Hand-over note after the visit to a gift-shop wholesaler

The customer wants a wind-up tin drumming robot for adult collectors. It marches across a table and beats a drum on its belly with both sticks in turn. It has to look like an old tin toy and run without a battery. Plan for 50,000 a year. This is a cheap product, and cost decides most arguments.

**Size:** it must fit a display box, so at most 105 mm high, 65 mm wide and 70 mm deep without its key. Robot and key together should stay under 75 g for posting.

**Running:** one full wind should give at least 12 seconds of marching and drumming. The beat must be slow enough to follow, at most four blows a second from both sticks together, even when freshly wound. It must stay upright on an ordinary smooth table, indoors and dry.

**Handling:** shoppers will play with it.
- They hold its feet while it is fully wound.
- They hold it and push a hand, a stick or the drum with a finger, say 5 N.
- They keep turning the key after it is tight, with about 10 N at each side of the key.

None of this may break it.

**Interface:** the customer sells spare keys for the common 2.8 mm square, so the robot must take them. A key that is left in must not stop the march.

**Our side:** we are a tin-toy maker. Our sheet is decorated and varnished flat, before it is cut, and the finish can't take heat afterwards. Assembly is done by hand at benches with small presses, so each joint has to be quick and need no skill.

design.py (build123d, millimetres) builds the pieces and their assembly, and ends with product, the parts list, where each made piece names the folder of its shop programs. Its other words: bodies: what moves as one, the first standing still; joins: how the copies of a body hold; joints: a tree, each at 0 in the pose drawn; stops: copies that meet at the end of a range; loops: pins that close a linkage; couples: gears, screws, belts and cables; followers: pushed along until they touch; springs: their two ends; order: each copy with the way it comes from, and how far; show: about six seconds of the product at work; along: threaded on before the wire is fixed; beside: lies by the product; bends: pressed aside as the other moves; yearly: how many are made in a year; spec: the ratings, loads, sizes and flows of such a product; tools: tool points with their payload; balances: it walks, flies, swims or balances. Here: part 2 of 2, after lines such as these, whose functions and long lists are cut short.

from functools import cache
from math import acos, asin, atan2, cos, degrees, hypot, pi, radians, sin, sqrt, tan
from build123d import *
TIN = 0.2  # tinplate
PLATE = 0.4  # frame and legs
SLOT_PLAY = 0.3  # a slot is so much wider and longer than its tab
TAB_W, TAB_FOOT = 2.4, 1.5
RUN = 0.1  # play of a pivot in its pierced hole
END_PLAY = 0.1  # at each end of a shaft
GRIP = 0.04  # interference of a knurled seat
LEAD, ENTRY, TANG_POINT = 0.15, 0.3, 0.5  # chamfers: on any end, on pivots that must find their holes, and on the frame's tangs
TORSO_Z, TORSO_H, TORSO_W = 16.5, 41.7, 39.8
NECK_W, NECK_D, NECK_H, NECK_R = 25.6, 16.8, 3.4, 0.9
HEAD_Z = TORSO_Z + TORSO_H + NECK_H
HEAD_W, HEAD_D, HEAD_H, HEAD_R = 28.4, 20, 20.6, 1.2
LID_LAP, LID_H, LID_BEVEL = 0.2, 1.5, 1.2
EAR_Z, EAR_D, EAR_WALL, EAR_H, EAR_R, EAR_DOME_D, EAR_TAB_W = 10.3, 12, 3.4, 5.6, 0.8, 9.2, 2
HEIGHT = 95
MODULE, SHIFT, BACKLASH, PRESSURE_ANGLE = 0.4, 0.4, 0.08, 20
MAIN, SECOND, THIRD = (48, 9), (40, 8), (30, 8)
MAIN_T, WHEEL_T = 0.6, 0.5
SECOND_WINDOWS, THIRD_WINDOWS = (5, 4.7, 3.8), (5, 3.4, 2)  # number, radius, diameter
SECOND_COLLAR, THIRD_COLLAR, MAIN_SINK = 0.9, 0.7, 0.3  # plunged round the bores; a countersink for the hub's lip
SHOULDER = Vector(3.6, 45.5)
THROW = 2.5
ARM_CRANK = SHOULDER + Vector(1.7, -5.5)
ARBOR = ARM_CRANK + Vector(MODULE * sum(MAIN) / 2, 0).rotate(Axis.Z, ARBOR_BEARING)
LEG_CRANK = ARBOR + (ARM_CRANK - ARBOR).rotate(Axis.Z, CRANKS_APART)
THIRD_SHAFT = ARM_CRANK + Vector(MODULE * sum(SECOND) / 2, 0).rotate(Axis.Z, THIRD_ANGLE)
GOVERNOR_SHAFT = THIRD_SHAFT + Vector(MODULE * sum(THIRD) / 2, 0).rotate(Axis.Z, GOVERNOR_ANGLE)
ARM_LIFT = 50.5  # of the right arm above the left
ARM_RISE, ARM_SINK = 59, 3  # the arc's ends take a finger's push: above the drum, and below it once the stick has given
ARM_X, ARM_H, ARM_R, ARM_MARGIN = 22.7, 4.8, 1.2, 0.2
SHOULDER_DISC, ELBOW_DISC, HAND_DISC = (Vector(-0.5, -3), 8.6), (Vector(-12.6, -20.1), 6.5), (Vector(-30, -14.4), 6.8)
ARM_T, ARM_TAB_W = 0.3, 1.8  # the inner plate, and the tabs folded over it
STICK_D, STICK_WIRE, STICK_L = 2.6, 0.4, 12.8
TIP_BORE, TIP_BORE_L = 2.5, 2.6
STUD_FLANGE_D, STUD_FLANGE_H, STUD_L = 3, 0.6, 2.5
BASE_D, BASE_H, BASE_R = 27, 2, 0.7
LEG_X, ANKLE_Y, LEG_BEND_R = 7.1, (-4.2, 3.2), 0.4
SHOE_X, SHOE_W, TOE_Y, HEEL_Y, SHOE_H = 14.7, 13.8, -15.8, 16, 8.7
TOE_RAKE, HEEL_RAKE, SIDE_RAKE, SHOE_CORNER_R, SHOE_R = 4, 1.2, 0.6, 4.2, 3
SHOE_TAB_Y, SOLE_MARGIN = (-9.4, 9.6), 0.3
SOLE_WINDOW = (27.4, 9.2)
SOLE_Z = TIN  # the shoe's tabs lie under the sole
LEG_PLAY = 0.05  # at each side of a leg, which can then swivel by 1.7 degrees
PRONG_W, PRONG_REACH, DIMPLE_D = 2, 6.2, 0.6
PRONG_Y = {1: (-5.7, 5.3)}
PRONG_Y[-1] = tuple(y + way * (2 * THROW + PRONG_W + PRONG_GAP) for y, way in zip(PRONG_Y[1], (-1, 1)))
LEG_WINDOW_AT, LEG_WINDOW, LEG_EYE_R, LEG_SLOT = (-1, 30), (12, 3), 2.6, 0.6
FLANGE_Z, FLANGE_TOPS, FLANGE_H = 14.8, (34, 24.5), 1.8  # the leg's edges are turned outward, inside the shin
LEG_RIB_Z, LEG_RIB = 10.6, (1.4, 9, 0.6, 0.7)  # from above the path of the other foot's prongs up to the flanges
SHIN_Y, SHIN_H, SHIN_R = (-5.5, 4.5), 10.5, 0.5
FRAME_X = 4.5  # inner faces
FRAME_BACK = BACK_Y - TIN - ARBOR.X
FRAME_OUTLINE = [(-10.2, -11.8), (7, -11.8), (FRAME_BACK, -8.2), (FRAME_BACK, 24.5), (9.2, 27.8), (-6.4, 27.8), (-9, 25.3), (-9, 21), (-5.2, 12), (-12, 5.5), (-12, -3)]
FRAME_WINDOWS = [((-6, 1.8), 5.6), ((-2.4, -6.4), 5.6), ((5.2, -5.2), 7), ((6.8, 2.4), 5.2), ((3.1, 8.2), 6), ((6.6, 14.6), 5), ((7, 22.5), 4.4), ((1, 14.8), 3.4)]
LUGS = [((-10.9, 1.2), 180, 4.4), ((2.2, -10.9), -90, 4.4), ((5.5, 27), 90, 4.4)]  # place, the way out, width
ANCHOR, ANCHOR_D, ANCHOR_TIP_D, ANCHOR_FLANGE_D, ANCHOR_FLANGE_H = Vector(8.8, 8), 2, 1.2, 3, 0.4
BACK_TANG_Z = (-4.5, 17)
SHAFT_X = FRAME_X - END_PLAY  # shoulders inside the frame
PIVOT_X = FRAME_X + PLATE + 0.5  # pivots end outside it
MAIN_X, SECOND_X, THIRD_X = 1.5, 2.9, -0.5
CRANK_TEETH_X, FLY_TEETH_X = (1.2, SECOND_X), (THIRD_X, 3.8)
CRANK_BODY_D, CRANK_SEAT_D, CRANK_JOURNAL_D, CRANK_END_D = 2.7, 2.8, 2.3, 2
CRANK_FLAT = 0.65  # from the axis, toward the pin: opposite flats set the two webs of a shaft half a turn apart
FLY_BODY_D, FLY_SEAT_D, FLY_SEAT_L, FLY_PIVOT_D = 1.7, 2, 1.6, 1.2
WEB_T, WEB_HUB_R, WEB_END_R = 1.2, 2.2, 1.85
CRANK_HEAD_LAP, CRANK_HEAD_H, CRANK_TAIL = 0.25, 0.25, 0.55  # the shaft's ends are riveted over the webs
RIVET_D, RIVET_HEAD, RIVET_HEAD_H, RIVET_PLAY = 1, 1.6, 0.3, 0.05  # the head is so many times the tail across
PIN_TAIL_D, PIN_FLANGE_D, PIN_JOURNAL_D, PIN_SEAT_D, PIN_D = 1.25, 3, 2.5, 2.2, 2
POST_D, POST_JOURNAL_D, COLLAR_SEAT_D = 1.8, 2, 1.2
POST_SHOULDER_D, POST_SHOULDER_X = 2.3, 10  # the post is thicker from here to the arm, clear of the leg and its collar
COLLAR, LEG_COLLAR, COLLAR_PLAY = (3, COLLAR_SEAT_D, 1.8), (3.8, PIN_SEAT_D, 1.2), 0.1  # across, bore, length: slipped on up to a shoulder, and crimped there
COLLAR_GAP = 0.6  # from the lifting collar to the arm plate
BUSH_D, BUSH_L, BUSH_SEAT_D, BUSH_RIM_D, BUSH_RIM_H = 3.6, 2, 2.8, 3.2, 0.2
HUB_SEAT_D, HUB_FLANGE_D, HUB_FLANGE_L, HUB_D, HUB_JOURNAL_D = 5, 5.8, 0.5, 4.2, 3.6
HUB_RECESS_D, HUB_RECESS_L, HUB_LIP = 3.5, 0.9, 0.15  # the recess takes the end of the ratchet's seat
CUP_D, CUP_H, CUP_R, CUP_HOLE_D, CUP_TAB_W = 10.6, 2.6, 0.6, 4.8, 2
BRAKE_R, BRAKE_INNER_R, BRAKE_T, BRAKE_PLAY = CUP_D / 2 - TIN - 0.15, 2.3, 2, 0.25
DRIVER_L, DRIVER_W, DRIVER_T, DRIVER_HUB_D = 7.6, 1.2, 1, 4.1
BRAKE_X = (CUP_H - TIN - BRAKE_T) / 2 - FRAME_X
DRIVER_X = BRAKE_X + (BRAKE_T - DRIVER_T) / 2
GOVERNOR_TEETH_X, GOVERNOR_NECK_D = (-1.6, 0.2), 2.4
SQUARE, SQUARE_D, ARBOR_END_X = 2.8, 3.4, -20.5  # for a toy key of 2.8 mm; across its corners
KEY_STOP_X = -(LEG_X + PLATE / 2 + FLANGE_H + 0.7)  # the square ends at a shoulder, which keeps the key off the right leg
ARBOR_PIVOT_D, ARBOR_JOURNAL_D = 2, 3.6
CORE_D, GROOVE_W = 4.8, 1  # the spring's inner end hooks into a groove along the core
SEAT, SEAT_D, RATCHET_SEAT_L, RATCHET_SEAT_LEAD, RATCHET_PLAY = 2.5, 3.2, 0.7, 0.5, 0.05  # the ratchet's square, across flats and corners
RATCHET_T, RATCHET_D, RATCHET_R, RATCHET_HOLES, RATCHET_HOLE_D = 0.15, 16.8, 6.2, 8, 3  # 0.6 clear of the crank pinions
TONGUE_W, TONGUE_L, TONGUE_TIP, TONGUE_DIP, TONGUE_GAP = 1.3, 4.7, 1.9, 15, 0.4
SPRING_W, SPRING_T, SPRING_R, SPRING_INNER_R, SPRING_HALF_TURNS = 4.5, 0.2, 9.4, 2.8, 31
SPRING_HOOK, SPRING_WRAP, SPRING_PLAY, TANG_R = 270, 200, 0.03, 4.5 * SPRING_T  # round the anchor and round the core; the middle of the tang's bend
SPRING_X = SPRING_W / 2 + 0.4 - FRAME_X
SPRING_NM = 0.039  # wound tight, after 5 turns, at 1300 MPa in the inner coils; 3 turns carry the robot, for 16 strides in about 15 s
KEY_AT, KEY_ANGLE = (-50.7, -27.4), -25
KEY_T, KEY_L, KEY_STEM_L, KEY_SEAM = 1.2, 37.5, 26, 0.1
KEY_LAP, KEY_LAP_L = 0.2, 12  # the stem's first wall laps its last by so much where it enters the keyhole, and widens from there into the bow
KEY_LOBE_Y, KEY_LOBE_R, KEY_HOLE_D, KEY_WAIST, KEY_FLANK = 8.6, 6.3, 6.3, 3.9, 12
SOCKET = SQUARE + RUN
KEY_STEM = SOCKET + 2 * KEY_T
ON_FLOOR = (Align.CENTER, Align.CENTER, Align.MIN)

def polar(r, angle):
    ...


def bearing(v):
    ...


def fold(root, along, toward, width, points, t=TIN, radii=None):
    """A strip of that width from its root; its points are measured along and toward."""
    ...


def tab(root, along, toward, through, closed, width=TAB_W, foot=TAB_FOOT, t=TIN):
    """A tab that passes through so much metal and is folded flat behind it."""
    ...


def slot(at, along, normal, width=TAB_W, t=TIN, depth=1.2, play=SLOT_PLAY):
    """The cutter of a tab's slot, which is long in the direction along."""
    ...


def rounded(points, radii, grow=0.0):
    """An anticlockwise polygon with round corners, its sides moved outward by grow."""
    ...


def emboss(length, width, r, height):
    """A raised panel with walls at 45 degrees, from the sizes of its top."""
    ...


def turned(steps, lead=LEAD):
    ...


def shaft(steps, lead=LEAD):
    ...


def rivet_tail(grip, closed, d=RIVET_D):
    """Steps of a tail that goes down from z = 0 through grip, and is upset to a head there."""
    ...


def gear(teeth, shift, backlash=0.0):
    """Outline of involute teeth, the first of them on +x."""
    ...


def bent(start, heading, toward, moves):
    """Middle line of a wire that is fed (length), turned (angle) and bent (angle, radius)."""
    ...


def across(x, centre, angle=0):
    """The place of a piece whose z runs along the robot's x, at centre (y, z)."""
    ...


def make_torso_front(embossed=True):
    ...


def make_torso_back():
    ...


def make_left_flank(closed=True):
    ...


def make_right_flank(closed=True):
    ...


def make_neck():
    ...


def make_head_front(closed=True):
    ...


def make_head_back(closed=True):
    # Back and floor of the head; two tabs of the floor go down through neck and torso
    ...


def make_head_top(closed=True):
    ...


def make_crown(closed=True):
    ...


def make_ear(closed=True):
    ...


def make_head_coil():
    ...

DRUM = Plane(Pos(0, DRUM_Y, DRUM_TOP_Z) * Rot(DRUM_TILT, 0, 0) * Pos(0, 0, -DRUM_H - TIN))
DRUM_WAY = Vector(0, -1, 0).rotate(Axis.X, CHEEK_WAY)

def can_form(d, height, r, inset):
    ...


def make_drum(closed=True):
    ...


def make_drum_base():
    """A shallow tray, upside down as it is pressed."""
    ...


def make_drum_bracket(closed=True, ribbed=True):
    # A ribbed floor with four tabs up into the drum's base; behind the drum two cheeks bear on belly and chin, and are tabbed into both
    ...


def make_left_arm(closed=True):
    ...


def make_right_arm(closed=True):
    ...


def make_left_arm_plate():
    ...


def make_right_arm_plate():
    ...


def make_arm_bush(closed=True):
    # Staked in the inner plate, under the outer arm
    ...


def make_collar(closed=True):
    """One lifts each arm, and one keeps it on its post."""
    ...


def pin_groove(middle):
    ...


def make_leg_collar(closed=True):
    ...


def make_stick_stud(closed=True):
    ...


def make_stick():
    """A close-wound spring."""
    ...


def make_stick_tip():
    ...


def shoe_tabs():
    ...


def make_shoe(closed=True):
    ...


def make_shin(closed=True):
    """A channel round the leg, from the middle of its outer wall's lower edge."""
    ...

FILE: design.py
def make_leg(side, embossed=True):
    """Leg plate and sole in one piece, from the floor under the robot's middle."""
    front, back = ANKLE_Y
    bend = LEG_BEND_R + PLATE
    with BuildPart() as leg:
        with BuildSketch(Plane.XY.offset(SOLE_Z)):
            with Locations((SHOE_X, (TOE_Y + HEEL_Y) / 2)):
                RectangleRounded(SHOE_W + 2 * SOLE_MARGIN, HEEL_Y - TOE_Y + 2 * SOLE_MARGIN, SHOE_CORNER_R + SOLE_MARGIN)
            for at in PRONG_Y[side]:
                SlotCenterPoint(((SHOE_X - PRONG_REACH) / 2, at), (PRONG_W / 2 - PRONG_REACH, at), PRONG_W)
            for root, out in shoe_tabs():
                with Locations((SHOE_X + root.X + out * (0.5 - TIN / 2 - 0.05), root.Y)):
                    Rectangle(1, TAB_W + SLOT_PLAY, mode=Mode.SUBTRACT)
            with Locations((SHOE_X, 0)):
                SlotOverall(*SOLE_WINDOW, rotation=90, mode=Mode.SUBTRACT)
            with Locations((LEG_X + bend + 0.2, (front + back) / 2)):
                Rectangle(2, back - front + 1, align=(Align.MAX, Align.CENTER), mode=Mode.SUBTRACT)
        extrude(amount=PLATE)
        ankle = Vector(LEG_X + PLATE / 2, (front + back) / 2, SOLE_Z + PLATE / 2)
        add(fold(ankle, (1, 0, 0), (0, 0, 1), back - front, [(2, 0), (0, 0), (0, 2)], PLATE, [LEG_BEND_R]))
        with BuildSketch(Plane.YZ.offset(LEG_X)):
            eye = [tuple(ARM_CRANK + Vector(y, z) * LEG_EYE_R)[:2] for y, z in ((1, -1), (1, 1), (-1, 1))]
            Polygon((front, 2), (back, 2), (back, ARBOR.Y + THROW), *eye, (front, FLANGE_TOPS[0] + 1), align=None)
            with Locations(ARBOR):
                Circle(THROW + ARBOR_JOURNAL_D / 2 + 0.3, mode=Mode.SUBTRACT)
            with Locations(SHOULDER):
                Circle(THROW + POST_D / 2 + 0.3, mode=Mode.SUBTRACT)
            with Locations(LEG_WINDOW_AT):
                SlotOverall(*LEG_WINDOW, rotation=90, mode=Mode.SUBTRACT)
            with Locations(LEG_CRANK):
                Circle((PIN_JOURNAL_D + RUN) / 2, mode=Mode.SUBTRACT)
            with Locations(ARM_CRANK):
                SlotCenterToCenter(LEG_SLOT, PIN_JOURNAL_D + RUN, rotation=bearing(ARM_CRANK - LEG_CRANK), mode=Mode.SUBTRACT)
        extrude(amount=PLATE)
        for edge, way, top in zip(ANKLE_Y, (-1, 1), FLANGE_TOPS):
            at = (LEG_X + PLATE / 2, edge + way * (bend - PLATE / 4), (FLANGE_Z + top) / 2)
            add(fold(at, (0, way, 0), (1, 0, 0), top - FLANGE_Z, [(-1, 0), (0, 0), (0, FLANGE_H)], PLATE, [LEG_BEND_R]))
        for depth, mode in ((0, Mode.ADD), (PLATE, Mode.SUBTRACT)) if embossed else []:
            add(Plane((LEG_X + depth, (front + back) / 2, LEG_RIB_Z), x_dir=(0, 1, 0), z_dir=(-1, 0, 0)).location * emboss(*LEG_RIB), mode=mode)
            for x, at in prong_dimples(side):  # the prongs touch the floor with these
                with Locations((x, at, SOLE_Z + depth)):
                    Cone(DIMPLE_D / 2, DIMPLE_D / 2 + SOLE_Z, SOLE_Z, align=(Align.CENTER, Align.CENTER, Align.MAX), mode=mode)
        if side < 0:
            mirror(about=Plane.YZ, mode=Mode.REPLACE)
    return leg.part


def prong_dimples(side):
    return [(PRONG_W / 2 - PRONG_REACH, y) for y in PRONG_Y[side]]


def make_left_leg(embossed=True):
    return make_leg(1, embossed)


def make_right_leg(embossed=True):
    return make_leg(-1, embossed)


# Motor


def frame_plate(arbor_d, anchor_hole_d):
    """What both plates have: outline, windows and bearings."""
    holes = [(ARBOR, arbor_d + RUN), (SHOULDER, RIVET_D + RIVET_PLAY), (ARM_CRANK, CRANK_JOURNAL_D + RUN), (LEG_CRANK, CRANK_JOURNAL_D + RUN)]
    holes += [(THIRD_SHAFT, FLY_PIVOT_D + RUN), (GOVERNOR_SHAFT, FLY_PIVOT_D + RUN), (ARBOR + ANCHOR, anchor_hole_d)]
    with BuildSketch() as plate:
        add(rounded(FRAME_OUTLINE, 1))
        for centre, d in [(centre - ARBOR, d) for centre, d in holes] + FRAME_WINDOWS:
            with Locations(centre):
                Circle(d / 2, mode=Mode.SUBTRACT)
    return plate.sketch


def back_tangs(side, closed):
    return [tab((FRAME_BACK, z, PLATE / 2), (1, 0, 0), (0, 0, -side), TIN, closed, foot=TAB_FOOT + 0.3, t=PLATE) for z in BACK_TANG_Z]


def make_right_frame(closed=True):
    """Three lugs space the plates and end in pointed tangs."""
    t, span = PLATE, 2 * FRAME_X + PLATE / 2
    with BuildPart() as frame:
        extrude(frame_plate(ARBOR_JOURNAL_D, RIVET_D + RIVET_PLAY), amount=t)
        for at, angle, width in LUGS:
            at, out = Vector(at), polar(1, angle)
            with Locations(Pos(at + out * 1.2) * Rot(0, 0, angle)):
                Box(4, width + 1, 4 * t, mode=Mode.SUBTRACT)
            add(fold(at + Vector(0, 0, t / 2), out, (0, 0, 1), width, [(-1.2, 0), (0, 0), (0, span)], t))
            root = at + Vector(0, 0, span + t / 2)
            tang = tab(root, (0, 0, 1), -out, t, closed, t=t)
            corners = tang.edges().filter_by(lambda edge: abs(edge.length - t) < 1e-6).sort_by_distance(root)[-2:]
            add(tang.chamfer(TANG_POINT, None, corners))
        for root in cup_tabs():
            add(slot(GOVERNOR_SHAFT - ARBOR + root, (0, 1, 0), (0, 0, 1), CUP_TAB_W), mode=Mode.SUBTRACT)
        add(back_tangs(-1, closed))
    return frame.part


def make_left_frame(closed=True):
    with BuildPart() as frame:
        extrude(frame_plate(HUB_JOURNAL_D, ANCHOR_TIP_D + RUN), amount=PLATE)
        for at, angle, _ in LUGS:
            add(slot(at, polar(1, angle + 90), (0, 0, 1), TAB_W, PLATE, play=RUN), mode=Mode.SUBTRACT)
        add(back_tangs(1, closed))
    return frame.part


def anchor_steps(closed):
    flange = FRAME_X + SPRING_X + SPRING_W / 2 + 2 * END_PLAY
    steps = [(ANCHOR_D, 0, flange), (ANCHOR_FLANGE_D, flange, flange + ANCHOR_FLANGE_H), (ANCHOR_D, flange + ANCHOR_FLANGE_H, 2 * FRAME_X)]
    return [*rivet_tail(PLATE, closed), *steps, (ANCHOR_TIP_D, 2 * FRAME_X, FRAME_X + PIVOT_X)]


def make_anchor_pin(closed=True):
    """Between the plates; the mainspring's outer end is hooked round it, behind its flange."""
    return shaft(anchor_steps(closed), ENTRY)


POST_STEP_X = ARM_X - BUSH_RIM_H - END_PLAY
ARM_COLLAR_X = ARM_X + ARM_T + BUSH_L + END_PLAY


def post_steps(closed):
    neck, step, seat, end = (x - FRAME_X - PLATE for x in (POST_SHOULDER_X, POST_STEP_X, ARM_COLLAR_X, ARM_COLLAR_X + COLLAR[2] + LEAD))
    return [*rivet_tail(PLATE, closed), (POST_D, 0, neck), (POST_SHOULDER_D, neck, step), (POST_JOURNAL_D, step, seat), (COLLAR_SEAT_D, seat, end)]


def make_shoulder_post(closed=True):
    return shaft(post_steps(closed))


CORE_END_X = MAIN_X - RATCHET_T
WRAP_R = (CORE_D + SPRING_T) / 2 + SPRING_PLAY
TANG_CENTRE = Vector(sqrt((WRAP_R - TANG_R) ** 2 - TANG_R**2), -TANG_R)  # of its bend, on the arbor; its end points at the axis
NOSE_R = CORE_D / 2 - TANG_CENTRE.length - 0.01


def arbor_steps():
    """The round arbor; the end of its first step is squared for the key and its fourth for the ratchet, and its third is the spring's core."""
    seat = MAIN_X + RATCHET_SEAT_L
    steps = [(SQUARE_D, ARBOR_END_X, -PIVOT_X), (ARBOR_JOURNAL_D, -PIVOT_X, -SHAFT_X), (CORE_D, -SHAFT_X, CORE_END_X, ENTRY)]
    return steps + [(SEAT_D, CORE_END_X, seat, RATCHET_SEAT_LEAD), (ARBOR_PIVOT_D, seat, PIVOT_X)]


def arbor_squares():
    return [(SQUARE, ARBOR_END_X, KEY_STOP_X), (SEAT, *arbor_steps()[3][1:3])]


def core_groove():
    """The groove for the spring's tang, with a round nose that the tang hooks over."""
    floor, nose, wall = SEAT / 2, TANG_CENTRE, TANG_CENTRE.Y + NOSE_R + GROOVE_W
    with BuildSketch() as groove:
        Polygon((floor, nose.Y), nose, nose * 2, (CORE_D, wall), (floor, wall), align=None)
        with Locations(nose):
            Circle(NOSE_R, mode=Mode.SUBTRACT)
    return groove.sketch


def make_arbor():
    with BuildPart() as arbor:
        revolve(turned(arbor_steps(), ENTRY), Axis.Z)
        for size, start, end in arbor_squares():
            with BuildSketch(Plane.XY.offset(start)):
                Circle(CORE_D)
                Rectangle(size, size, mode=Mode.SUBTRACT)
            extrude(amount=end - start, mode=Mode.SUBTRACT)
        extrude(Pos(0, 0, -SHAFT_X) * core_groove(), amount=SHAFT_X + CORE_END_X, dir=(0, 0, 1), mode=Mode.SUBTRACT)
    return arbor.part


def spring_strip():
    """Start, heading, first side and moves of the mainspring, from the hook round its anchor to the tang; and the angle of the arbor."""
    hook = (ANCHOR_D + SPRING_T) / 2 + SPRING_PLAY
    step = (SPRING_R - SPRING_INNER_R) / (SPRING_HALF_TURNS - 1)
    lead = sqrt(ANCHOR.length**2 - (SPRING_R + hook) ** 2)
    onto = bearing(ANCHOR) + degrees(atan2(lead, SPRING_R + hook))  # where the strip meets the coil
    start, nose = onto + 180 + SPRING_HOOK, bearing(TANG_CENTRE)
    wrap = SPRING_WRAP + meshed(ARBOR, onto + SPRING_WRAP - nose, ARM_CRANK, MAIN) % (360 / MAIN[1]) * MAIN[1] / MAIN[0]  # on until the cranks lie level
    moves = [*[("BEND", SPRING_HOOK / 2, hook)] * 2, ("FEED", lead), ("TURN", 180)]
    moves += [("BEND", 180, SPRING_R - k * step) for k in range(SPRING_HALF_TURNS)]
    moves += [("BEND", 180, (SPRING_INNER_R + WRAP_R) / 2), *[("BEND", wrap / 2, WRAP_R)] * 2, ("BEND", 90 - nose, TANG_R)]
    return ANCHOR + polar(hook, start), polar(1, start - 90), polar(-1, start), moves, onto + wrap - nose


def make_mainspring():
    start, heading, toward, moves, _ = spring_strip()
    with BuildPart() as spring:
        with BuildSketch(Plane(start, x_dir=toward, z_dir=heading)):
            Rectangle(SPRING_T, SPRING_W)
        sweep(path=Wire(bent(start, heading, toward, moves)))
    return spring.part


def make_ratchet():
    """A disc that keeps the spring's coils off the gears, with two tongues that dip into the main wheel's holes and push it clockwise about z."""
    tip = sqrt((RATCHET_HOLE_D / 2) ** 2 - (TONGUE_W / 2) ** 2) - 0.05
    knee = TONGUE_L + tip - TONGUE_TIP
    dip = polar(TONGUE_TIP / cos(radians(TONGUE_DIP)), TONGUE_DIP)
    with BuildPart() as ratchet:
        with BuildSketch():
            Circle((SEAT_D + RUN) / 2)
            Rectangle(SEAT + RATCHET_PLAY, SEAT + RATCHET_PLAY, mode=Mode.INTERSECT)
        seat = extrude(amount=RATCHET_T, mode=Mode.PRIVATE)
        with BuildSketch():
            Circle(RATCHET_D / 2)
            with PolarLocations(0, 2) as turns:
                gaps = [turn * Pos(RATCHET_R - TONGUE_W / 2 - TONGUE_GAP, TONGUE_L) for turn in turns]
            with Locations(*gaps):
                RectangleRounded(RATCHET_R, TONGUE_L + tip + 2 * TONGUE_GAP, TONGUE_GAP / 2, align=(Align.MIN, Align.MAX), mode=Mode.SUBTRACT)
        extrude(amount=RATCHET_T)
        add(seat, mode=Mode.SUBTRACT)
        for side in (1, -1):
            root = Vector(side * RATCHET_R, side * TONGUE_L, RATCHET_T / 2)
            add(fold(root, (0, -side, 0), (0, 0, 1), TONGUE_W, [(-TONGUE_GAP / 2, 0), (knee, 0), (knee + dip.X, dip.Y)], RATCHET_T, [5 * RATCHET_T]))
    return ratchet.part


def hub_steps(closed):
    flange = MAIN_X + MAIN_T
    seat = (HUB_SEAT_D + GRIP, MAIN_X - (0 if closed else HUB_LIP), flange)
    return [seat, (HUB_FLANGE_D, flange, flange + HUB_FLANGE_L), (HUB_D, flange + HUB_FLANGE_L, SHAFT_X), (HUB_JOURNAL_D, SHAFT_X, PIVOT_X)]


def make_hub(closed=True):
    """Its lip is staked into the main wheel's countersink."""
    with BuildPart() as hub:
        revolve(turned(hub_steps(closed), ENTRY), Axis.Z)
        with Locations((0, 0, MAIN_X)):
            if closed:
                Cone(HUB_SEAT_D / 2 + MAIN_SINK, HUB_SEAT_D / 2, MAIN_SINK, align=ON_FLOOR)
            Cylinder(HUB_RECESS_D / 2, 2 * HUB_RECESS_L, mode=Mode.SUBTRACT)
        Cylinder((ARBOR_PIVOT_D + RUN) / 2, 3 * PIVOT_X, mode=Mode.SUBTRACT)
    return hub.part


def make_main_wheel():
    with BuildPart() as wheel:
        with BuildSketch():
            add(gear(MAIN[0], -SHIFT, BACKLASH))
            Circle(HUB_SEAT_D / 2, mode=Mode.SUBTRACT)
            with PolarLocations(RATCHET_R, RATCHET_HOLES):
                Circle(RATCHET_HOLE_D / 2, mode=Mode.SUBTRACT)
        extrude(amount=MAIN_T)
        Cone(HUB_SEAT_D / 2 + MAIN_SINK, HUB_SEAT_D / 2, MAIN_SINK, align=ON_FLOOR, mode=Mode.SUBTRACT)
    return wheel.part


def collared_wheel(teeth, bore, collar, windows):
    count, r, d = windows
    with BuildPart() as wheel:
        with BuildSketch():
            add(gear(teeth, -SHIFT, BACKLASH))
            with PolarLocations(r, count):
                Circle(d / 2, mode=Mode.SUBTRACT)
        extrude(amount=WHEEL_T)
        Cylinder((bore + WHEEL_T) / 2, WHEEL_T + collar, align=ON_FLOOR)
        Cylinder(bore / 2, WHEEL_T + collar, align=ON_FLOOR, mode=Mode.SUBTRACT)
    return wheel.part


def make_second_wheel():
    return collared_wheel(SECOND[0], CRANK_SEAT_D, SECOND_COLLAR, SECOND_WINDOWS)


def make_third_wheel():
    return collared_wheel(THIRD[0], FLY_SEAT_D, THIRD_COLLAR, THIRD_WINDOWS)


def crank_shaft_steps(closed):
    web = PIVOT_X + WEB_T
    head = [(CRANK_END_D, PIVOT_X, web), (CRANK_END_D + 2 * CRANK_HEAD_LAP, web, web + CRANK_HEAD_H)]
    end = [(CRANK_JOURNAL_D, SHAFT_X, PIVOT_X), *(head if closed else [(CRANK_END_D - RIVET_PLAY, PIVOT_X, web + CRANK_TAIL)])]
    body = [(CRANK_BODY_D, -SHAFT_X, SECOND_X), (CRANK_SEAT_D + GRIP, SECOND_X, SHAFT_X)]
    return [(d, -b, -a) for d, a, b in end[::-1]] + body + end


def crank_flats(closed):
    """From the axis, from z and to z of the flats at the shaft's left end; they follow the round, at the same depth."""
    return [(CRANK_FLAT + (d - CRANK_END_D) / 2, start, end) for d, start, end in crank_shaft_steps(closed) if start >= PIVOT_X]


def fly_shaft_steps():
    start = THIRD_X
    return [(FLY_PIVOT_D, -PIVOT_X, -SHAFT_X), (FLY_BODY_D, -SHAFT_X, start - FLY_SEAT_L), (FLY_SEAT_D + GRIP, start - FLY_SEAT_L, start), (FLY_BODY_D, start, SHAFT_X), (FLY_PIVOT_D, SHAFT_X, PIVOT_X)]


def pinion_shaft(steps, teeth, span):
    with BuildPart() as pinion:
        revolve(turned(steps, ENTRY), Axis.Z)
        extrude(Pos(0, 0, span[0]) * gear(teeth, SHIFT), amount=span[1] - span[0], dir=(0, 0, 1))
    return pinion.part


def make_crank_shaft(closed=True):
    with BuildPart() as crank:
        add(pinion_shaft(crank_shaft_steps(closed), MAIN[1], CRANK_TEETH_X))
        for flat, start, end in crank_flats(closed):
            with Locations(Pos(flat, 0, start), Rot(0, 180, 0) * Pos(flat, 0, start)):
                Box(CRANK_END_D, 2 * CRANK_END_D, end - start, align=(Align.MIN, Align.CENTER, Align.MIN), mode=Mode.SUBTRACT)
    return crank.part


def make_pinion():
    return pinion_shaft(fly_shaft_steps(), SECOND[1], FLY_TEETH_X)


def governor_shaft_steps():
    seat, teeth = DRIVER_X + DRIVER_T, GOVERNOR_TEETH_X[0]
    steps = [(FLY_PIVOT_D, -PIVOT_X, -SHAFT_X), (FLY_BODY_D, -SHAFT_X, DRIVER_X), (FLY_SEAT_D + GRIP, DRIVER_X, seat), (GOVERNOR_NECK_D, seat, teeth)]
    return steps + [(FLY_BODY_D, teeth, SHAFT_X), (FLY_PIVOT_D, SHAFT_X, PIVOT_X)]


def make_governor_shaft():
    return pinion_shaft(governor_shaft_steps(), THIRD[1], GOVERNOR_TEETH_X)


def make_governor_driver():
    with BuildPart() as driver:
        with BuildSketch():
            Circle(DRIVER_HUB_D / 2)
            RectangleRounded(DRIVER_L, DRIVER_W, DRIVER_W / 4)
            Circle(FLY_SEAT_D / 2, mode=Mode.SUBTRACT)
        extrude(amount=DRIVER_T)
    return driver.part


def make_governor_shoe():
    with BuildPart() as shoe:
        with BuildSketch() as outline:
            Circle(BRAKE_R)
            Circle(BRAKE_INNER_R, mode=Mode.SUBTRACT)
            split(bisect_by=Plane.ZX.offset(DRIVER_W / 2 + BRAKE_PLAY))
            fillet(outline.vertices(), DRIVER_W / 4)
        extrude(amount=BRAKE_T)
    return shoe.part


def cup_form(inset):
    return can_form(CUP_D, CUP_H, CUP_R, inset)


def cup_tabs():
    return [Vector(end * (CUP_D / 2 - 0.7 * TIN), 0) for end in (1, -1)]


def make_governor_cup(closed=True):
    with BuildPart() as cup:
        add(cup_form(0))
        add(cup_form(TIN), mode=Mode.SUBTRACT)
        split(bisect_by=Plane.XY)
        Cylinder(CUP_HOLE_D / 2, 3 * CUP_H, mode=Mode.SUBTRACT)
        for root in cup_tabs():
            add(tab(root, (0, 0, -1), -root.normalized(), PLATE, closed, CUP_TAB_W))
    return cup.part


def make_crank_web():
    lean = degrees(acos((WEB_HUB_R - WEB_END_R) / THROW))
    pin = Vector(THROW, 0)
    with BuildPart() as web:
        with BuildSketch():
            Circle(WEB_HUB_R)
            Polygon(polar(WEB_HUB_R, -lean), pin + polar(WEB_END_R, -lean), pin + polar(WEB_END_R, lean), polar(WEB_HUB_R, lean), align=None)
            with Locations(pin):
                Circle(WEB_END_R)
                Circle((PIN_TAIL_D + RIVET_PLAY) / 2, mode=Mode.SUBTRACT)
        extrude(amount=WEB_T)
        with BuildSketch():
            Circle(CRANK_END_D / 2)
            split(bisect_by=Plane.YZ.offset(CRANK_FLAT), keep=Keep.BOTTOM)
        extrude(amount=WEB_T, mode=Mode.SUBTRACT)
    return web.part


WEB_X = PIVOT_X + WEB_T  # outer face
LEG_COLLAR_X, LIFT_COLLAR_X = LEG_X + PLATE + LEG_PLAY, ARM_X - COLLAR_GAP - COLLAR[2]
PIN_GROOVE_AT = LEG_COLLAR_X + LEG_COLLAR[2] / 2 - WEB_X


def pin_steps(closed, *shank):
    """Tail, flange, the leg's journal, whose shoulder sets the leg's end play, and the collar's seat; then (diameter, to x) for each further step."""
    steps = rivet_tail(WEB_T, closed, PIN_TAIL_D)
    for d, x in ((PIN_FLANGE_D, LEG_X - LEG_PLAY), (PIN_JOURNAL_D, LEG_COLLAR_X), (PIN_SEAT_D, LEG_COLLAR_X + LEG_COLLAR[2] + ENTRY), *shank):
        steps.append((d, steps[-1][2], x - WEB_X))
    return steps


def arm_pin_steps(closed):
    return pin_steps(closed, (PIN_D, LIFT_COLLAR_X), (COLLAR_SEAT_D, LIFT_COLLAR_X + COLLAR[2]))


def crank_pin(steps):
    with BuildPart() as pin:
        revolve(turned(steps, ENTRY), Axis.Z)
        add(pin_groove(PIN_GROOVE_AT), mode=Mode.SUBTRACT)
    return pin.part


def make_leg_pin(closed=True):
    return crank_pin(pin_steps(closed))


def make_arm_pin(closed=True):
    return crank_pin(arm_pin_steps(closed))


# Key


def make_key():
    # One stamping: its stem is folded to a square tube from one side, so that only one relief narrows the neck,
    # with a flat and not a corner in line with the bow
    t, neck, lobe = KEY_T, KEY_L - KEY_STEM_L, Vector(0, KEY_LOBE_Y)
    hollow = (KEY_WAIST**2 + KEY_LOBE_Y**2 - KEY_LOBE_R**2) / (2 * (KEY_LOBE_R - KEY_WAIST))
    back = lobe + (Vector(-KEY_WAIST - hollow, 0) - lobe).normalized() * KEY_LOBE_R
    front, shoulder = lobe + polar(KEY_LOBE_R, KEY_FLANK), Vector(neck - t, KEY_STEM / 2)
    wall, lap = (KEY_STEM - t) / 2, SOCKET / 2 + KEY_LAP
    with BuildPart() as key:
        with BuildSketch():
            with BuildLine():
                TangentArc((-KEY_WAIST, 0), back, tangent=(0, 1))
                ThreePointArc(back, lobe + Vector(0, KEY_LOBE_R), front)
                TangentArc(front, shoulder, tangent=polar(1, KEY_FLANK - 90))
                mirror(about=Plane.XZ)
                Polyline(shoulder, (shoulder.X, wall - t), (KEY_L, wall - t), (KEY_L, -lap), (KEY_L - KEY_LAP_L, -lap), (shoulder.X, -shoulder.Y))
            make_face()
            with GridLocations(0, 2 * KEY_LOBE_Y, 1, 2):
                Circle(KEY_HOLE_D / 2, mode=Mode.SUBTRACT)
        extrude(amount=t, dir=(0, 0, 1))
        line = [(0, 0), (wall, 0), (wall, 2 * wall), (-wall, 2 * wall), (-wall, t / 2 + KEY_SEAM)]
        add(fold((KEY_L - KEY_STEM_L / 2, 0, t / 2), (0, 1, 0), (0, 0, 1), KEY_STEM_L, line, t))
    return key.part


# Where the pieces stand


def meshed(wheel_at, wheel_angle, pinion_at, teeth):
    """The angle at which a pinion meshes with its wheel."""
    line = bearing(pinion_at - wheel_at)
    return line + 180 + 180 / teeth[1] + (line - wheel_angle) * teeth[0] / teeth[1]


def outward(side, x, centre, angle=0):
    """The place of a piece whose z points away from the robot's middle on that side."""
    return across(side * x, centre, angle) * Rot(90 - 90 * side, 0, 0)


def throw(side):
    return Vector(side * THROW, 0)


def arm_angle(side):
    return 0 if side > 0 else -ARM_LIFT


def on_arm(side, x, at=Vector()):
    return outward(side, x, SHOULDER + at.rotate(Axis.Z, arm_angle(side)))


def on_leg(side, x, y, z):
    return Pos(side * x, side * THROW + y, z)


SIDES = (1, -1)
ARBOR_ANGLE = spring_strip()[4]
THIRD_TURN = meshed(ARM_CRANK, 0, THIRD_SHAFT, SECOND)
GOVERNOR_TURN = meshed(THIRD_SHAFT, 0, GOVERNOR_SHAFT, THIRD)
SHOE_Z = SOLE_Z + PLATE
STICK_X = ARM_X - STUD_FLANGE_H

if __name__ == "__main__":
    torso, head = Pos(0, 0, TORSO_Z), Pos(0, 0, HEAD_Z)
    ear, shoe, shin, bush, collar, leg_collar = make_ear(), make_shoe(), make_shin(), make_arm_bush(), make_collar(), make_leg_collar()
    stud, stick, tip, post = make_stick_stud(), make_stick(), make_stick_tip(), make_shoulder_post()
    crank_shaft, brake, web, leg_pin, arm_pin = make_crank_shaft(), make_governor_shoe(), make_crank_web(), make_leg_pin(), make_arm_pin()
    assembly = Compound(children=[
        torso * make_torso_front(),  # Torso front-1
        torso * make_torso_back(),  # Torso back-1
        torso * make_left_flank(),  # Left flank-1
        torso * make_right_flank(),  # Right flank-1
        Pos(0, 0, HEAD_Z - NECK_H) * make_neck(),  # Neck-1
        head * make_head_front(),  # Head front-1
        head * make_head_back(),  # Head back-1
        head * Pos(0, 0, HEAD_H - LID_LAP) * make_head_top(),  # Head top-1
        head * Pos(0, 0, HEAD_H + LID_H) * make_crown(),  # Crown-1
        head * make_head_coil(),  # Head coil-1
        *[outward(side, HEAD_W / 2, Vector(0, HEAD_Z + EAR_Z)) * ear for side in SIDES],  # Ear
        DRUM.location * Pos(0, 0, TIN) * make_drum(),  # Drum-1
        DRUM.location * Pos(0, 0, BASE_H) * Rot(0, 180, 0) * make_drum_base(),  # Drum base-1
        DRUM.location * make_drum_bracket(),  # Drum bracket-1
        across(ARM_X + ARM_T, SHOULDER) * make_left_arm(),  # Left arm-1
        across(-ARM_X - ARM_T, SHOULDER, arm_angle(-1)) * make_right_arm(),  # Right arm-1
        across(ARM_X, SHOULDER) * make_left_arm_plate(),  # Left arm plate-1
        across(-ARM_X, SHOULDER, arm_angle(-1)) * make_right_arm_plate(),  # Right arm plate-1
        *[on_arm(side, ARM_X + ARM_T) * bush for side in SIDES],  # Arm bush
        *[on_arm(side, ARM_X, HAND_DISC[0]) * Rot(180, 0, 0) * stud for side in SIDES],  # Stick stud
        *[on_arm(side, STICK_X - STICK_L, HAND_DISC[0]) * stick for side in SIDES],  # Stick
        *[on_arm(side, STICK_X - STICK_L + TIP_BORE_L, HAND_DISC[0]) * Rot(180, 0, 0) * tip for side in SIDES],  # Stick tip
        on_leg(1, 0, 0, 0) * make_left_leg(),  # Left leg-1
        on_leg(-1, 0, 0, 0) * make_right_leg(),  # Right leg-1
        *[on_leg(side, SHOE_X, 0, SHOE_Z) * shoe for side in SIDES],  # Shoe
        *[on_leg(side, SHOE_X, sum(SHIN_Y) / 2, SHOE_Z + SHOE_H) * Rot(0, 0, 90 - 90 * side) * shin for side in SIDES],  # Shin
        across(FRAME_X, ARBOR) * make_left_frame(),  # Left frame-1
        across(-FRAME_X - PLATE, ARBOR) * make_right_frame(),  # Right frame-1
        *[outward(side, FRAME_X + PLATE, SHOULDER) * post for side in SIDES],  # Shoulder post
        across(-FRAME_X, ARBOR + ANCHOR) * make_anchor_pin(),  # Anchor pin-1
        across(0, ARBOR, ARBOR_ANGLE) * make_arbor(),  # Arbor-1
        across(SPRING_X, ARBOR) * make_mainspring(),  # Mainspring-1
        across(CORE_END_X, ARBOR, ARBOR_ANGLE) * make_ratchet(),  # Ratchet-1
        across(0, ARBOR) * make_hub(),  # Hub-1
        across(MAIN_X, ARBOR, ARBOR_ANGLE) * make_main_wheel(),  # Main wheel-1
        *[across(0, at) * crank_shaft for at in (LEG_CRANK, ARM_CRANK)],  # Crank shaft
        across(SECOND_X, ARM_CRANK) * make_second_wheel(),  # Second wheel-1
        across(0, THIRD_SHAFT, THIRD_TURN) * make_pinion(),  # Pinion-1
        outward(-1, -THIRD_X, THIRD_SHAFT) * make_third_wheel(),  # Third wheel-1
        across(0, GOVERNOR_SHAFT, GOVERNOR_TURN) * make_governor_shaft(),  # Governor shaft-1
        across(DRIVER_X, GOVERNOR_SHAFT) * make_governor_driver(),  # Governor driver-1
        *[across(BRAKE_X, GOVERNOR_SHAFT, angle) * brake for angle in (0, 180)],  # Governor shoe
        across(-FRAME_X, GOVERNOR_SHAFT) * make_governor_cup(),  # Governor cup-1
        *[outward(side, PIVOT_X, at, 90 - 90 * side) * web for at in (LEG_CRANK, ARM_CRANK) for side in SIDES],  # Crank web
        *[outward(side, WEB_X, LEG_CRANK + throw(side)) * leg_pin for side in SIDES],  # Leg pin
        *[outward(side, WEB_X, ARM_CRANK + throw(side)) * arm_pin for side in SIDES],  # Arm pin
        *[outward(side, LEG_COLLAR_X, at + throw(side)) * leg_collar for at in (LEG_CRANK, ARM_CRANK) for side in SIDES],  # Leg collar
        *[outward(side, LIFT_COLLAR_X, ARM_CRANK + throw(side)) * collar for side in SIDES],  # Collar
        *[outward(side, ARM_COLLAR_X, SHOULDER) * collar for side in SIDES],  # Collar

        Pos(*KEY_AT, KEY_STEM) * Rot(0, 0, KEY_ANGLE) * Rot(180, 0, 0) * make_key(),  # Key-1
    ])

BLUE, RED, YELLOW, ORANGE, BRIGHT = "#2488d8 paint", "#dc1f1c paint", "#ecd012 paint", "#f5a623 paint", "zinc steel"
STEEL = TINPLATE = "steel DC01"  # tinplate is tinned strip of this kind, and is printed flat, not painted after pressing
HEADED, PINION_STEEL, STRIP, WIRE = "cold-heading steel C10C", "case-hardening steel 16MnCr5", "spring steel", "stainless steel 304"
BRASS, SOFT_BRASS = "brass C360", "brass C260"
PIECES = {  # material, finish, and what else holds for the piece
    "Torso front": (TINPLATE, BLUE),
    "Torso back": (TINPLATE, BLUE),
    "Left flank": (TINPLATE, BLUE, "set"),
    "Right flank": (TINPLATE, BLUE, "set"),
    "Neck": (TINPLATE, RED),
    "Head front": (TINPLATE, BLUE, "set"),
    "Head back": (TINPLATE, BLUE, "set"),
    "Head top": (TINPLATE, BLUE, "set"),
    "Crown": (TINPLATE, ORANGE, "set"),
    "Ear": (TINPLATE, RED, "set"),
    "Head coil": (WIRE, "stainless steel", "flexible"),
    "Drum": (TINPLATE, RED, "set"),
    "Drum base": (TINPLATE, RED),
    "Drum bracket": (TINPLATE, RED, "set"),
    "Left arm": (TINPLATE, BLUE, "set"),
    "Right arm": (TINPLATE, BLUE, "set"),
    "Left arm plate": (STEEL, BRIGHT),
    "Right arm plate": (STEEL, BRIGHT),
    "Arm bush": (SOFT_BRASS, "brass", "set"),
    "Stick stud": (HEADED, BRIGHT, "set"),
    "Stick": (WIRE, "stainless steel", "flexible"),
    "Stick tip": (BRASS, "brass"),
    "Left leg": (STEEL, BRIGHT),
    "Right leg": (STEEL, BRIGHT),
    "Shoe": (TINPLATE, YELLOW, "set"),
    "Shin": (TINPLATE, BLUE, "set"),
    "Left frame": (STEEL, BRIGHT, "set"),
    "Right frame": (STEEL, BRIGHT, "set"),
    "Shoulder post": (HEADED, BRIGHT, "set"),
    "Anchor pin": (HEADED, BRIGHT, "set"),
    "Arbor": (HEADED, BRIGHT),
    "Mainspring": (STRIP, "blackened steel", "flexible"),
    "Ratchet": (STRIP, "blackened steel", "flexible"),
    "Hub": (SOFT_BRASS, "brass", "set"),
    "Main wheel": (STEEL, "steel"),
    "Second wheel": (SOFT_BRASS, "brass"),
    "Third wheel": (STEEL, BRIGHT),
    "Crank shaft": (PINION_STEEL, "steel", "set"),
    "Pinion": (BRASS, "brass"),
    "Governor shaft": (BRASS, "brass"),
    "Governor driver": (STEEL, BRIGHT),
    "Governor shoe": (SOFT_BRASS, "brass"),
    "Governor cup": (STEEL, BRIGHT, "set"),
    "Crank web": (STEEL, BRIGHT),
    "Leg pin": (HEADED, BRIGHT, "set"),
    "Arm pin": (HEADED, BRIGHT, "set"),
    "Leg collar": (SOFT_BRASS, "brass", "set"),
    "Collar": (SOFT_BRASS, "brass", "set"),
    "Key": (STEEL, BRIGHT),
}

LEFT, RIGHT, UP, DOWN, AHEAD, BEHIND = [1, 0, 0], [-1, 0, 0], [0, 0, 1], [0, 0, -1], [0, -1, 0], [0, 1, 0]
HANDS = [("left", 1, 1, LEFT, RIGHT), ("right", 2, -1, RIGHT, LEFT)]  # name, number of its copies, side, outward, inward
STEP_UP = MAIN[0] / MAIN[1]


def point(x, centre):
    return [x, centre.X, centre.Y]


def hinge(name, on, x, centre, **more):
    return {"name": name, "type": "hinge", "on": on, "moves": name, "at": point(x, centre), "axis": LEFT, **more}


def put(copies, way=None, travel=None):
    step = {"put": [copies] if isinstance(copies, str) else copies}
    return {**step, "from": list(way), "travel": travel} if way else step


def group(name, *steps):
    return {"group": name, "steps": list(steps)}


def side_joins(hand, n):
    leg, arm, plate, frame = (f"{hand.title()} {piece}-1" for piece in ("leg", "arm", "arm plate", "frame"))
    staked = [(f"{hand.title()} flank-1", "Torso front-1"), (f"{hand.title()} flank-1", "Torso back-1"), (frame, "Torso back-1"), (f"Shoulder post-{n}", frame)]
    staked += [(f"Ear-{n}", "Head front-1"), (f"Shoe-{n}", leg), (f"Shin-{n}", f"Shoe-{n}"), (f"Leg pin-{n}", f"Crank web-{n}"), (f"Arm pin-{n}", f"Crank web-{n + 2}")]
    staked += [(piece, plate) for piece in (arm, f"Arm bush-{n}", f"Stick stud-{n}")]
    staked += [("Crank shaft-1", f"Crank web-{n}"), ("Crank shaft-2", f"Crank web-{n + 2}")]
    pressed = [(f"Stick-{n}", f"Stick stud-{n}"), (f"Stick tip-{n}", f"Stick-{n}")]  # both are twisted home against the coils
    crimped = [(f"Leg collar-{n}", f"Leg pin-{n}"), (f"Leg collar-{n + 2}", f"Arm pin-{n}"), (f"Collar-{n}", f"Arm pin-{n}"), (f"Collar-{n + 2}", f"Shoulder post-{n}")]
    return [[*pair, how] for how, pairs in (("stake", staked), ("press", pressed), ("crimp", crimped)) for pair in pairs]


def leg_steps(hand, n, out):
    """Cranks, riveted on their flats; then the leg, the collars, which a collet crimps with no push along the pin, and shoe and shin."""
    return [
        group(f"{hand} leg web", put(f"Crank web-{n}"), put(f"Leg pin-{n}", out, 5)), put(f"@{hand} leg web", out, 5),
        group(f"{hand} arm web", put(f"Crank web-{n + 2}"), put(f"Arm pin-{n}", out, 5)), put(f"@{hand} arm web", out, 5),
        put(f"{hand.title()} leg-1", out, 35), put([f"Leg collar-{n}", f"Leg collar-{n + 2}"], out, 25), put(f"Collar-{n}", out, 10),
        group(f"{hand} shoe", put(f"Shoe-{n}"), put(f"Shin-{n}", UP, 5)), put(f"@{hand} shoe", UP, 4),
    ]


def arm_steps(hand, n, out, inward):
    """The flank, the inner arm with its stick, its collar, and the outer arm, whose tabs a flat blade lays over from the side."""
    return [
        put(f"{hand.title()} flank-1", out, 20),
        group(f"{hand} arm", put(f"{hand.title()} arm plate-1"), put(f"Arm bush-{n}", out, 5), put(f"Stick stud-{n}", inward, 5), put(f"Stick-{n}", inward, 6), put(f"Stick tip-{n}", inward, 6)),
        put(f"@{hand} arm", out, 30), put(f"Collar-{n + 2}", out, 6), put(f"{hand.title()} arm-1", out, 12),
    ]


product = {
    "name": "Wind-up tin drumming robot",
    "yearly": 50000,
    "pieces": {name: {"folder": name.lower().replace(" ", "_"), "material": material, "finish": finish, **dict.fromkeys(more, True)} for name, (material, finish, *more) in PIECES.items()},
    "bodies": {
        "torso": ["Torso front-1"],
        "main wheel": ["Main wheel-1", "Hub-1"],
        "arbor": ["Arbor-1", "Ratchet-1"],
        "leg crank": ["Crank shaft-1", "Crank web-1", "Crank web-2", "Leg pin-1", "Leg pin-2", "Leg collar-1", "Leg collar-2"],
        "arm crank": ["Crank shaft-2", "Second wheel-1", "Crank web-3", "Crank web-4", "Arm pin-1", "Arm pin-2", "Leg collar-3", "Leg collar-4", "Collar-1", "Collar-2"],
        "third shaft": ["Pinion-1", "Third wheel-1"],
        "governor": ["Governor shaft-1", "Governor driver-1", "Governor shoe-1", "Governor shoe-2"],  # the shoes lie loose and slide out 0.15
        **{f"{hand} leg": [f"{hand.title()} leg-1", f"Shoe-{n}", f"Shin-{n}"] for hand, n, *_ in HANDS},
        **{f"{hand} arm": [f"{hand.title()} arm-1", f"{hand.title()} arm plate-1", *(f"{piece}-{n}" for piece in ("Arm bush", "Stick stud", "Stick", "Stick tip"))] for hand, n, *_ in HANDS},
    },
    "joins": [
        ["Right frame-1", "Left frame-1", "stake"],
        ["Head front-1", "Head back-1", "stake"],
        ["Head top-1", "Head front-1", "stake"],
        ["Head top-1", "Head back-1", "stake"],
        ["Crown-1", "Head top-1", "stake"],
        ["Head back-1", "Torso front-1", "stake"],
        ["Head coil-1", "Head front-1", "snap"],
        ["Drum-1", "Drum base-1", "stake"],
        ["Drum bracket-1", "Drum base-1", "stake"],
        ["Drum bracket-1", "Torso front-1", "stake"],
        ["Hub-1", "Main wheel-1", "stake"],
        ["Second wheel-1", "Crank shaft-2", "press"],
        ["Third wheel-1", "Pinion-1", "press"],
        ["Governor driver-1", "Governor shaft-1", "press"],
        ["Governor cup-1", "Right frame-1", "stake"],
        ["Anchor pin-1", "Right frame-1", "stake"],
        *[join for hand, n, *_ in HANDS for join in side_joins(hand, n)],
    ],
    "joints": [
        hinge("main wheel", "torso", FRAME_X, ARBOR),
        hinge("arbor", "main wheel", SECOND_X, ARBOR, holds_by=["Ratchet-1", "Main wheel-1"]),  # it turns one way only, until the spring is tight
        hinge("leg crank", "torso", 0, LEG_CRANK),
        hinge("arm crank", "torso", 0, ARM_CRANK),
        hinge("third shaft", "torso", 0, THIRD_SHAFT),
        hinge("governor", "torso", 0, GOVERNOR_SHAFT),
        *[hinge(f"{hand} leg", "leg crank", side * LEG_X, LEG_CRANK + throw(side)) for hand, _, side, *_ in HANDS],
        *[hinge(f"{hand} arm", "torso", side * ARM_X, SHOULDER, range=[-ARM_RISE - arm_angle(side), -arm_angle(side)]) for hand, _, side, *_ in HANDS],
    ],
    "stops": [
        *[{"joint": f"{hand} arm", "at": -arm_angle(side), "between": [f"Stick tip-{n}", "Drum-1"]} for hand, n, side, *_ in HANDS],
        *[{"joint": f"{hand} arm", "at": -ARM_RISE - arm_angle(side), "between": [f"{hand.title()} arm plate-1", f"{hand.title()} flank-1"]} for hand, _, side, *_ in HANDS],
    ],
    "followers": [{"joint": f"{hand} arm", "between": [f"{hand.title()} arm plate-1", f"Collar-{n}"], "toward": 1} for hand, n, *_ in HANDS],
    "loops": [{"between": [f"{hand} leg", "arm crank"], "type": "slot", "at": point(side * LEG_X, ARM_CRANK + throw(side)), "axis": LEFT, "along": point(0, (ARM_CRANK - LEG_CRANK).normalized())} for hand, _, side, *_ in HANDS],
    "couples": [
        {"follows": "leg crank", "drive": "main wheel", "ratio": -STEP_UP, "between": ["Crank shaft-1", "Main wheel-1"]},
        {"follows": "arm crank", "drive": "main wheel", "ratio": -STEP_UP, "between": ["Crank shaft-2", "Main wheel-1"]},
        {"follows": "third shaft", "drive": "arm crank", "ratio": -SECOND[0] / SECOND[1], "between": ["Pinion-1", "Second wheel-1"]},
        {"follows": "governor", "drive": "third shaft", "ratio": -THIRD[0] / THIRD[1], "between": ["Governor shaft-1", "Third wheel-1"]},
    ],
    "bends": [["Ratchet-1", "Main wheel-1"]],  # the sticks also bend as their tips strike the drum
    # The mainspring is the only supply: there are no cables, boards or sensors.
    "springs": [{"copy": "Mainspring-1", "from": ["torso", point(SPRING_X, ARBOR + bent(*spring_strip()[:4])[0] @ 0)], "to": ["arbor", point(SPRING_X, ARBOR + bent(*spring_strip()[:4])[-1] @ 1)]}],
    "tools": [{"on": f"Stick tip-{n}", "at": point(side * (STICK_X - STICK_L), SHOULDER + HAND_DISC[0].rotate(Axis.Z, arm_angle(side))), "payload_kg": 0} for _, n, side, *_ in HANDS],
    "balances": True,
    "beside": ["Key-1"],
    "order": [
        # The right frame lies in a nest that holds each shaft upright by its lower end, and the crank shafts with their flats parallel.
        put("Right frame-1"), put("Shoulder post-2", RIGHT, 5),
        put("Arbor-1", LEFT, 30), put("Mainspring-1", LEFT, 15), put("Anchor pin-1", LEFT, 12), put("Ratchet-1", LEFT, 10),
        group("main wheel", put("Hub-1"), put("Main wheel-1", RIGHT, 3)), put("@main wheel", LEFT, 10),
        group("governor", put("Governor shaft-1"), put("Governor driver-1", RIGHT, 4)), put("@governor", LEFT, 15),
        put(["Governor shoe-1", "Governor shoe-2"], LEFT, 15), put("Governor cup-1", LEFT, 15),
        group("third shaft", put("Pinion-1"), put("Third wheel-1", RIGHT, 8)), put("@third shaft", LEFT, 15),
        group("arm crank", put("Crank shaft-2"), put("Second wheel-1", LEFT, 8)), put("@arm crank", LEFT, 15),
        put("Crank shaft-1", LEFT, 15),
        group("left frame", put("Left frame-1"), put("Shoulder post-1", LEFT, 5)), put("@left frame", LEFT, 6),
        *[step for hand, n, _, out, _ in HANDS for step in leg_steps(hand, n, out)],
        put("Torso back-1", BEHIND, 15),
        group("head top", put("Head top-1"), put("Crown-1", UP, 5)),
        # The ears' tabs are folded through the head's open back; the lid's are tucked in from outside.
        group("head", put("Head front-1"), put("@head top", UP, 5), put("Head coil-1", UP, 15), put("Ear-1", LEFT, 5), put("Ear-2", RIGHT, 5), put("Head back-1", DOWN, 30)),
        group("drum", put("Drum base-1"), put("Drum bracket-1", -DRUM.z_dir, 5), put("Drum-1", DRUM.z_dir, 6)),
        group("front", put("Torso front-1"), put("Neck-1", UP, 5), put("@head", UP, 10), put("@drum", DRUM_WAY, 6)), put("@front", AHEAD, 40),
        *[step for hand, n, _, out, inward in HANDS for step in arm_steps(hand, n, out, inward)],
        put("Key-1", UP, 10),
    ],
    "show": [
        {"move": {"arbor": 540}, "seconds": 1},
        {"move": {"main wheel": -7 * 360 / STEP_UP}, "seconds": 5, "steady": True},
    ],
    "spec": {
        "size": [None, None, HEIGHT],
        "grams": 65,
        "loads": [{"joint": "main wheel", "newton_metres": SPRING_NM}],  # fully wound, with the legs held
    },
}
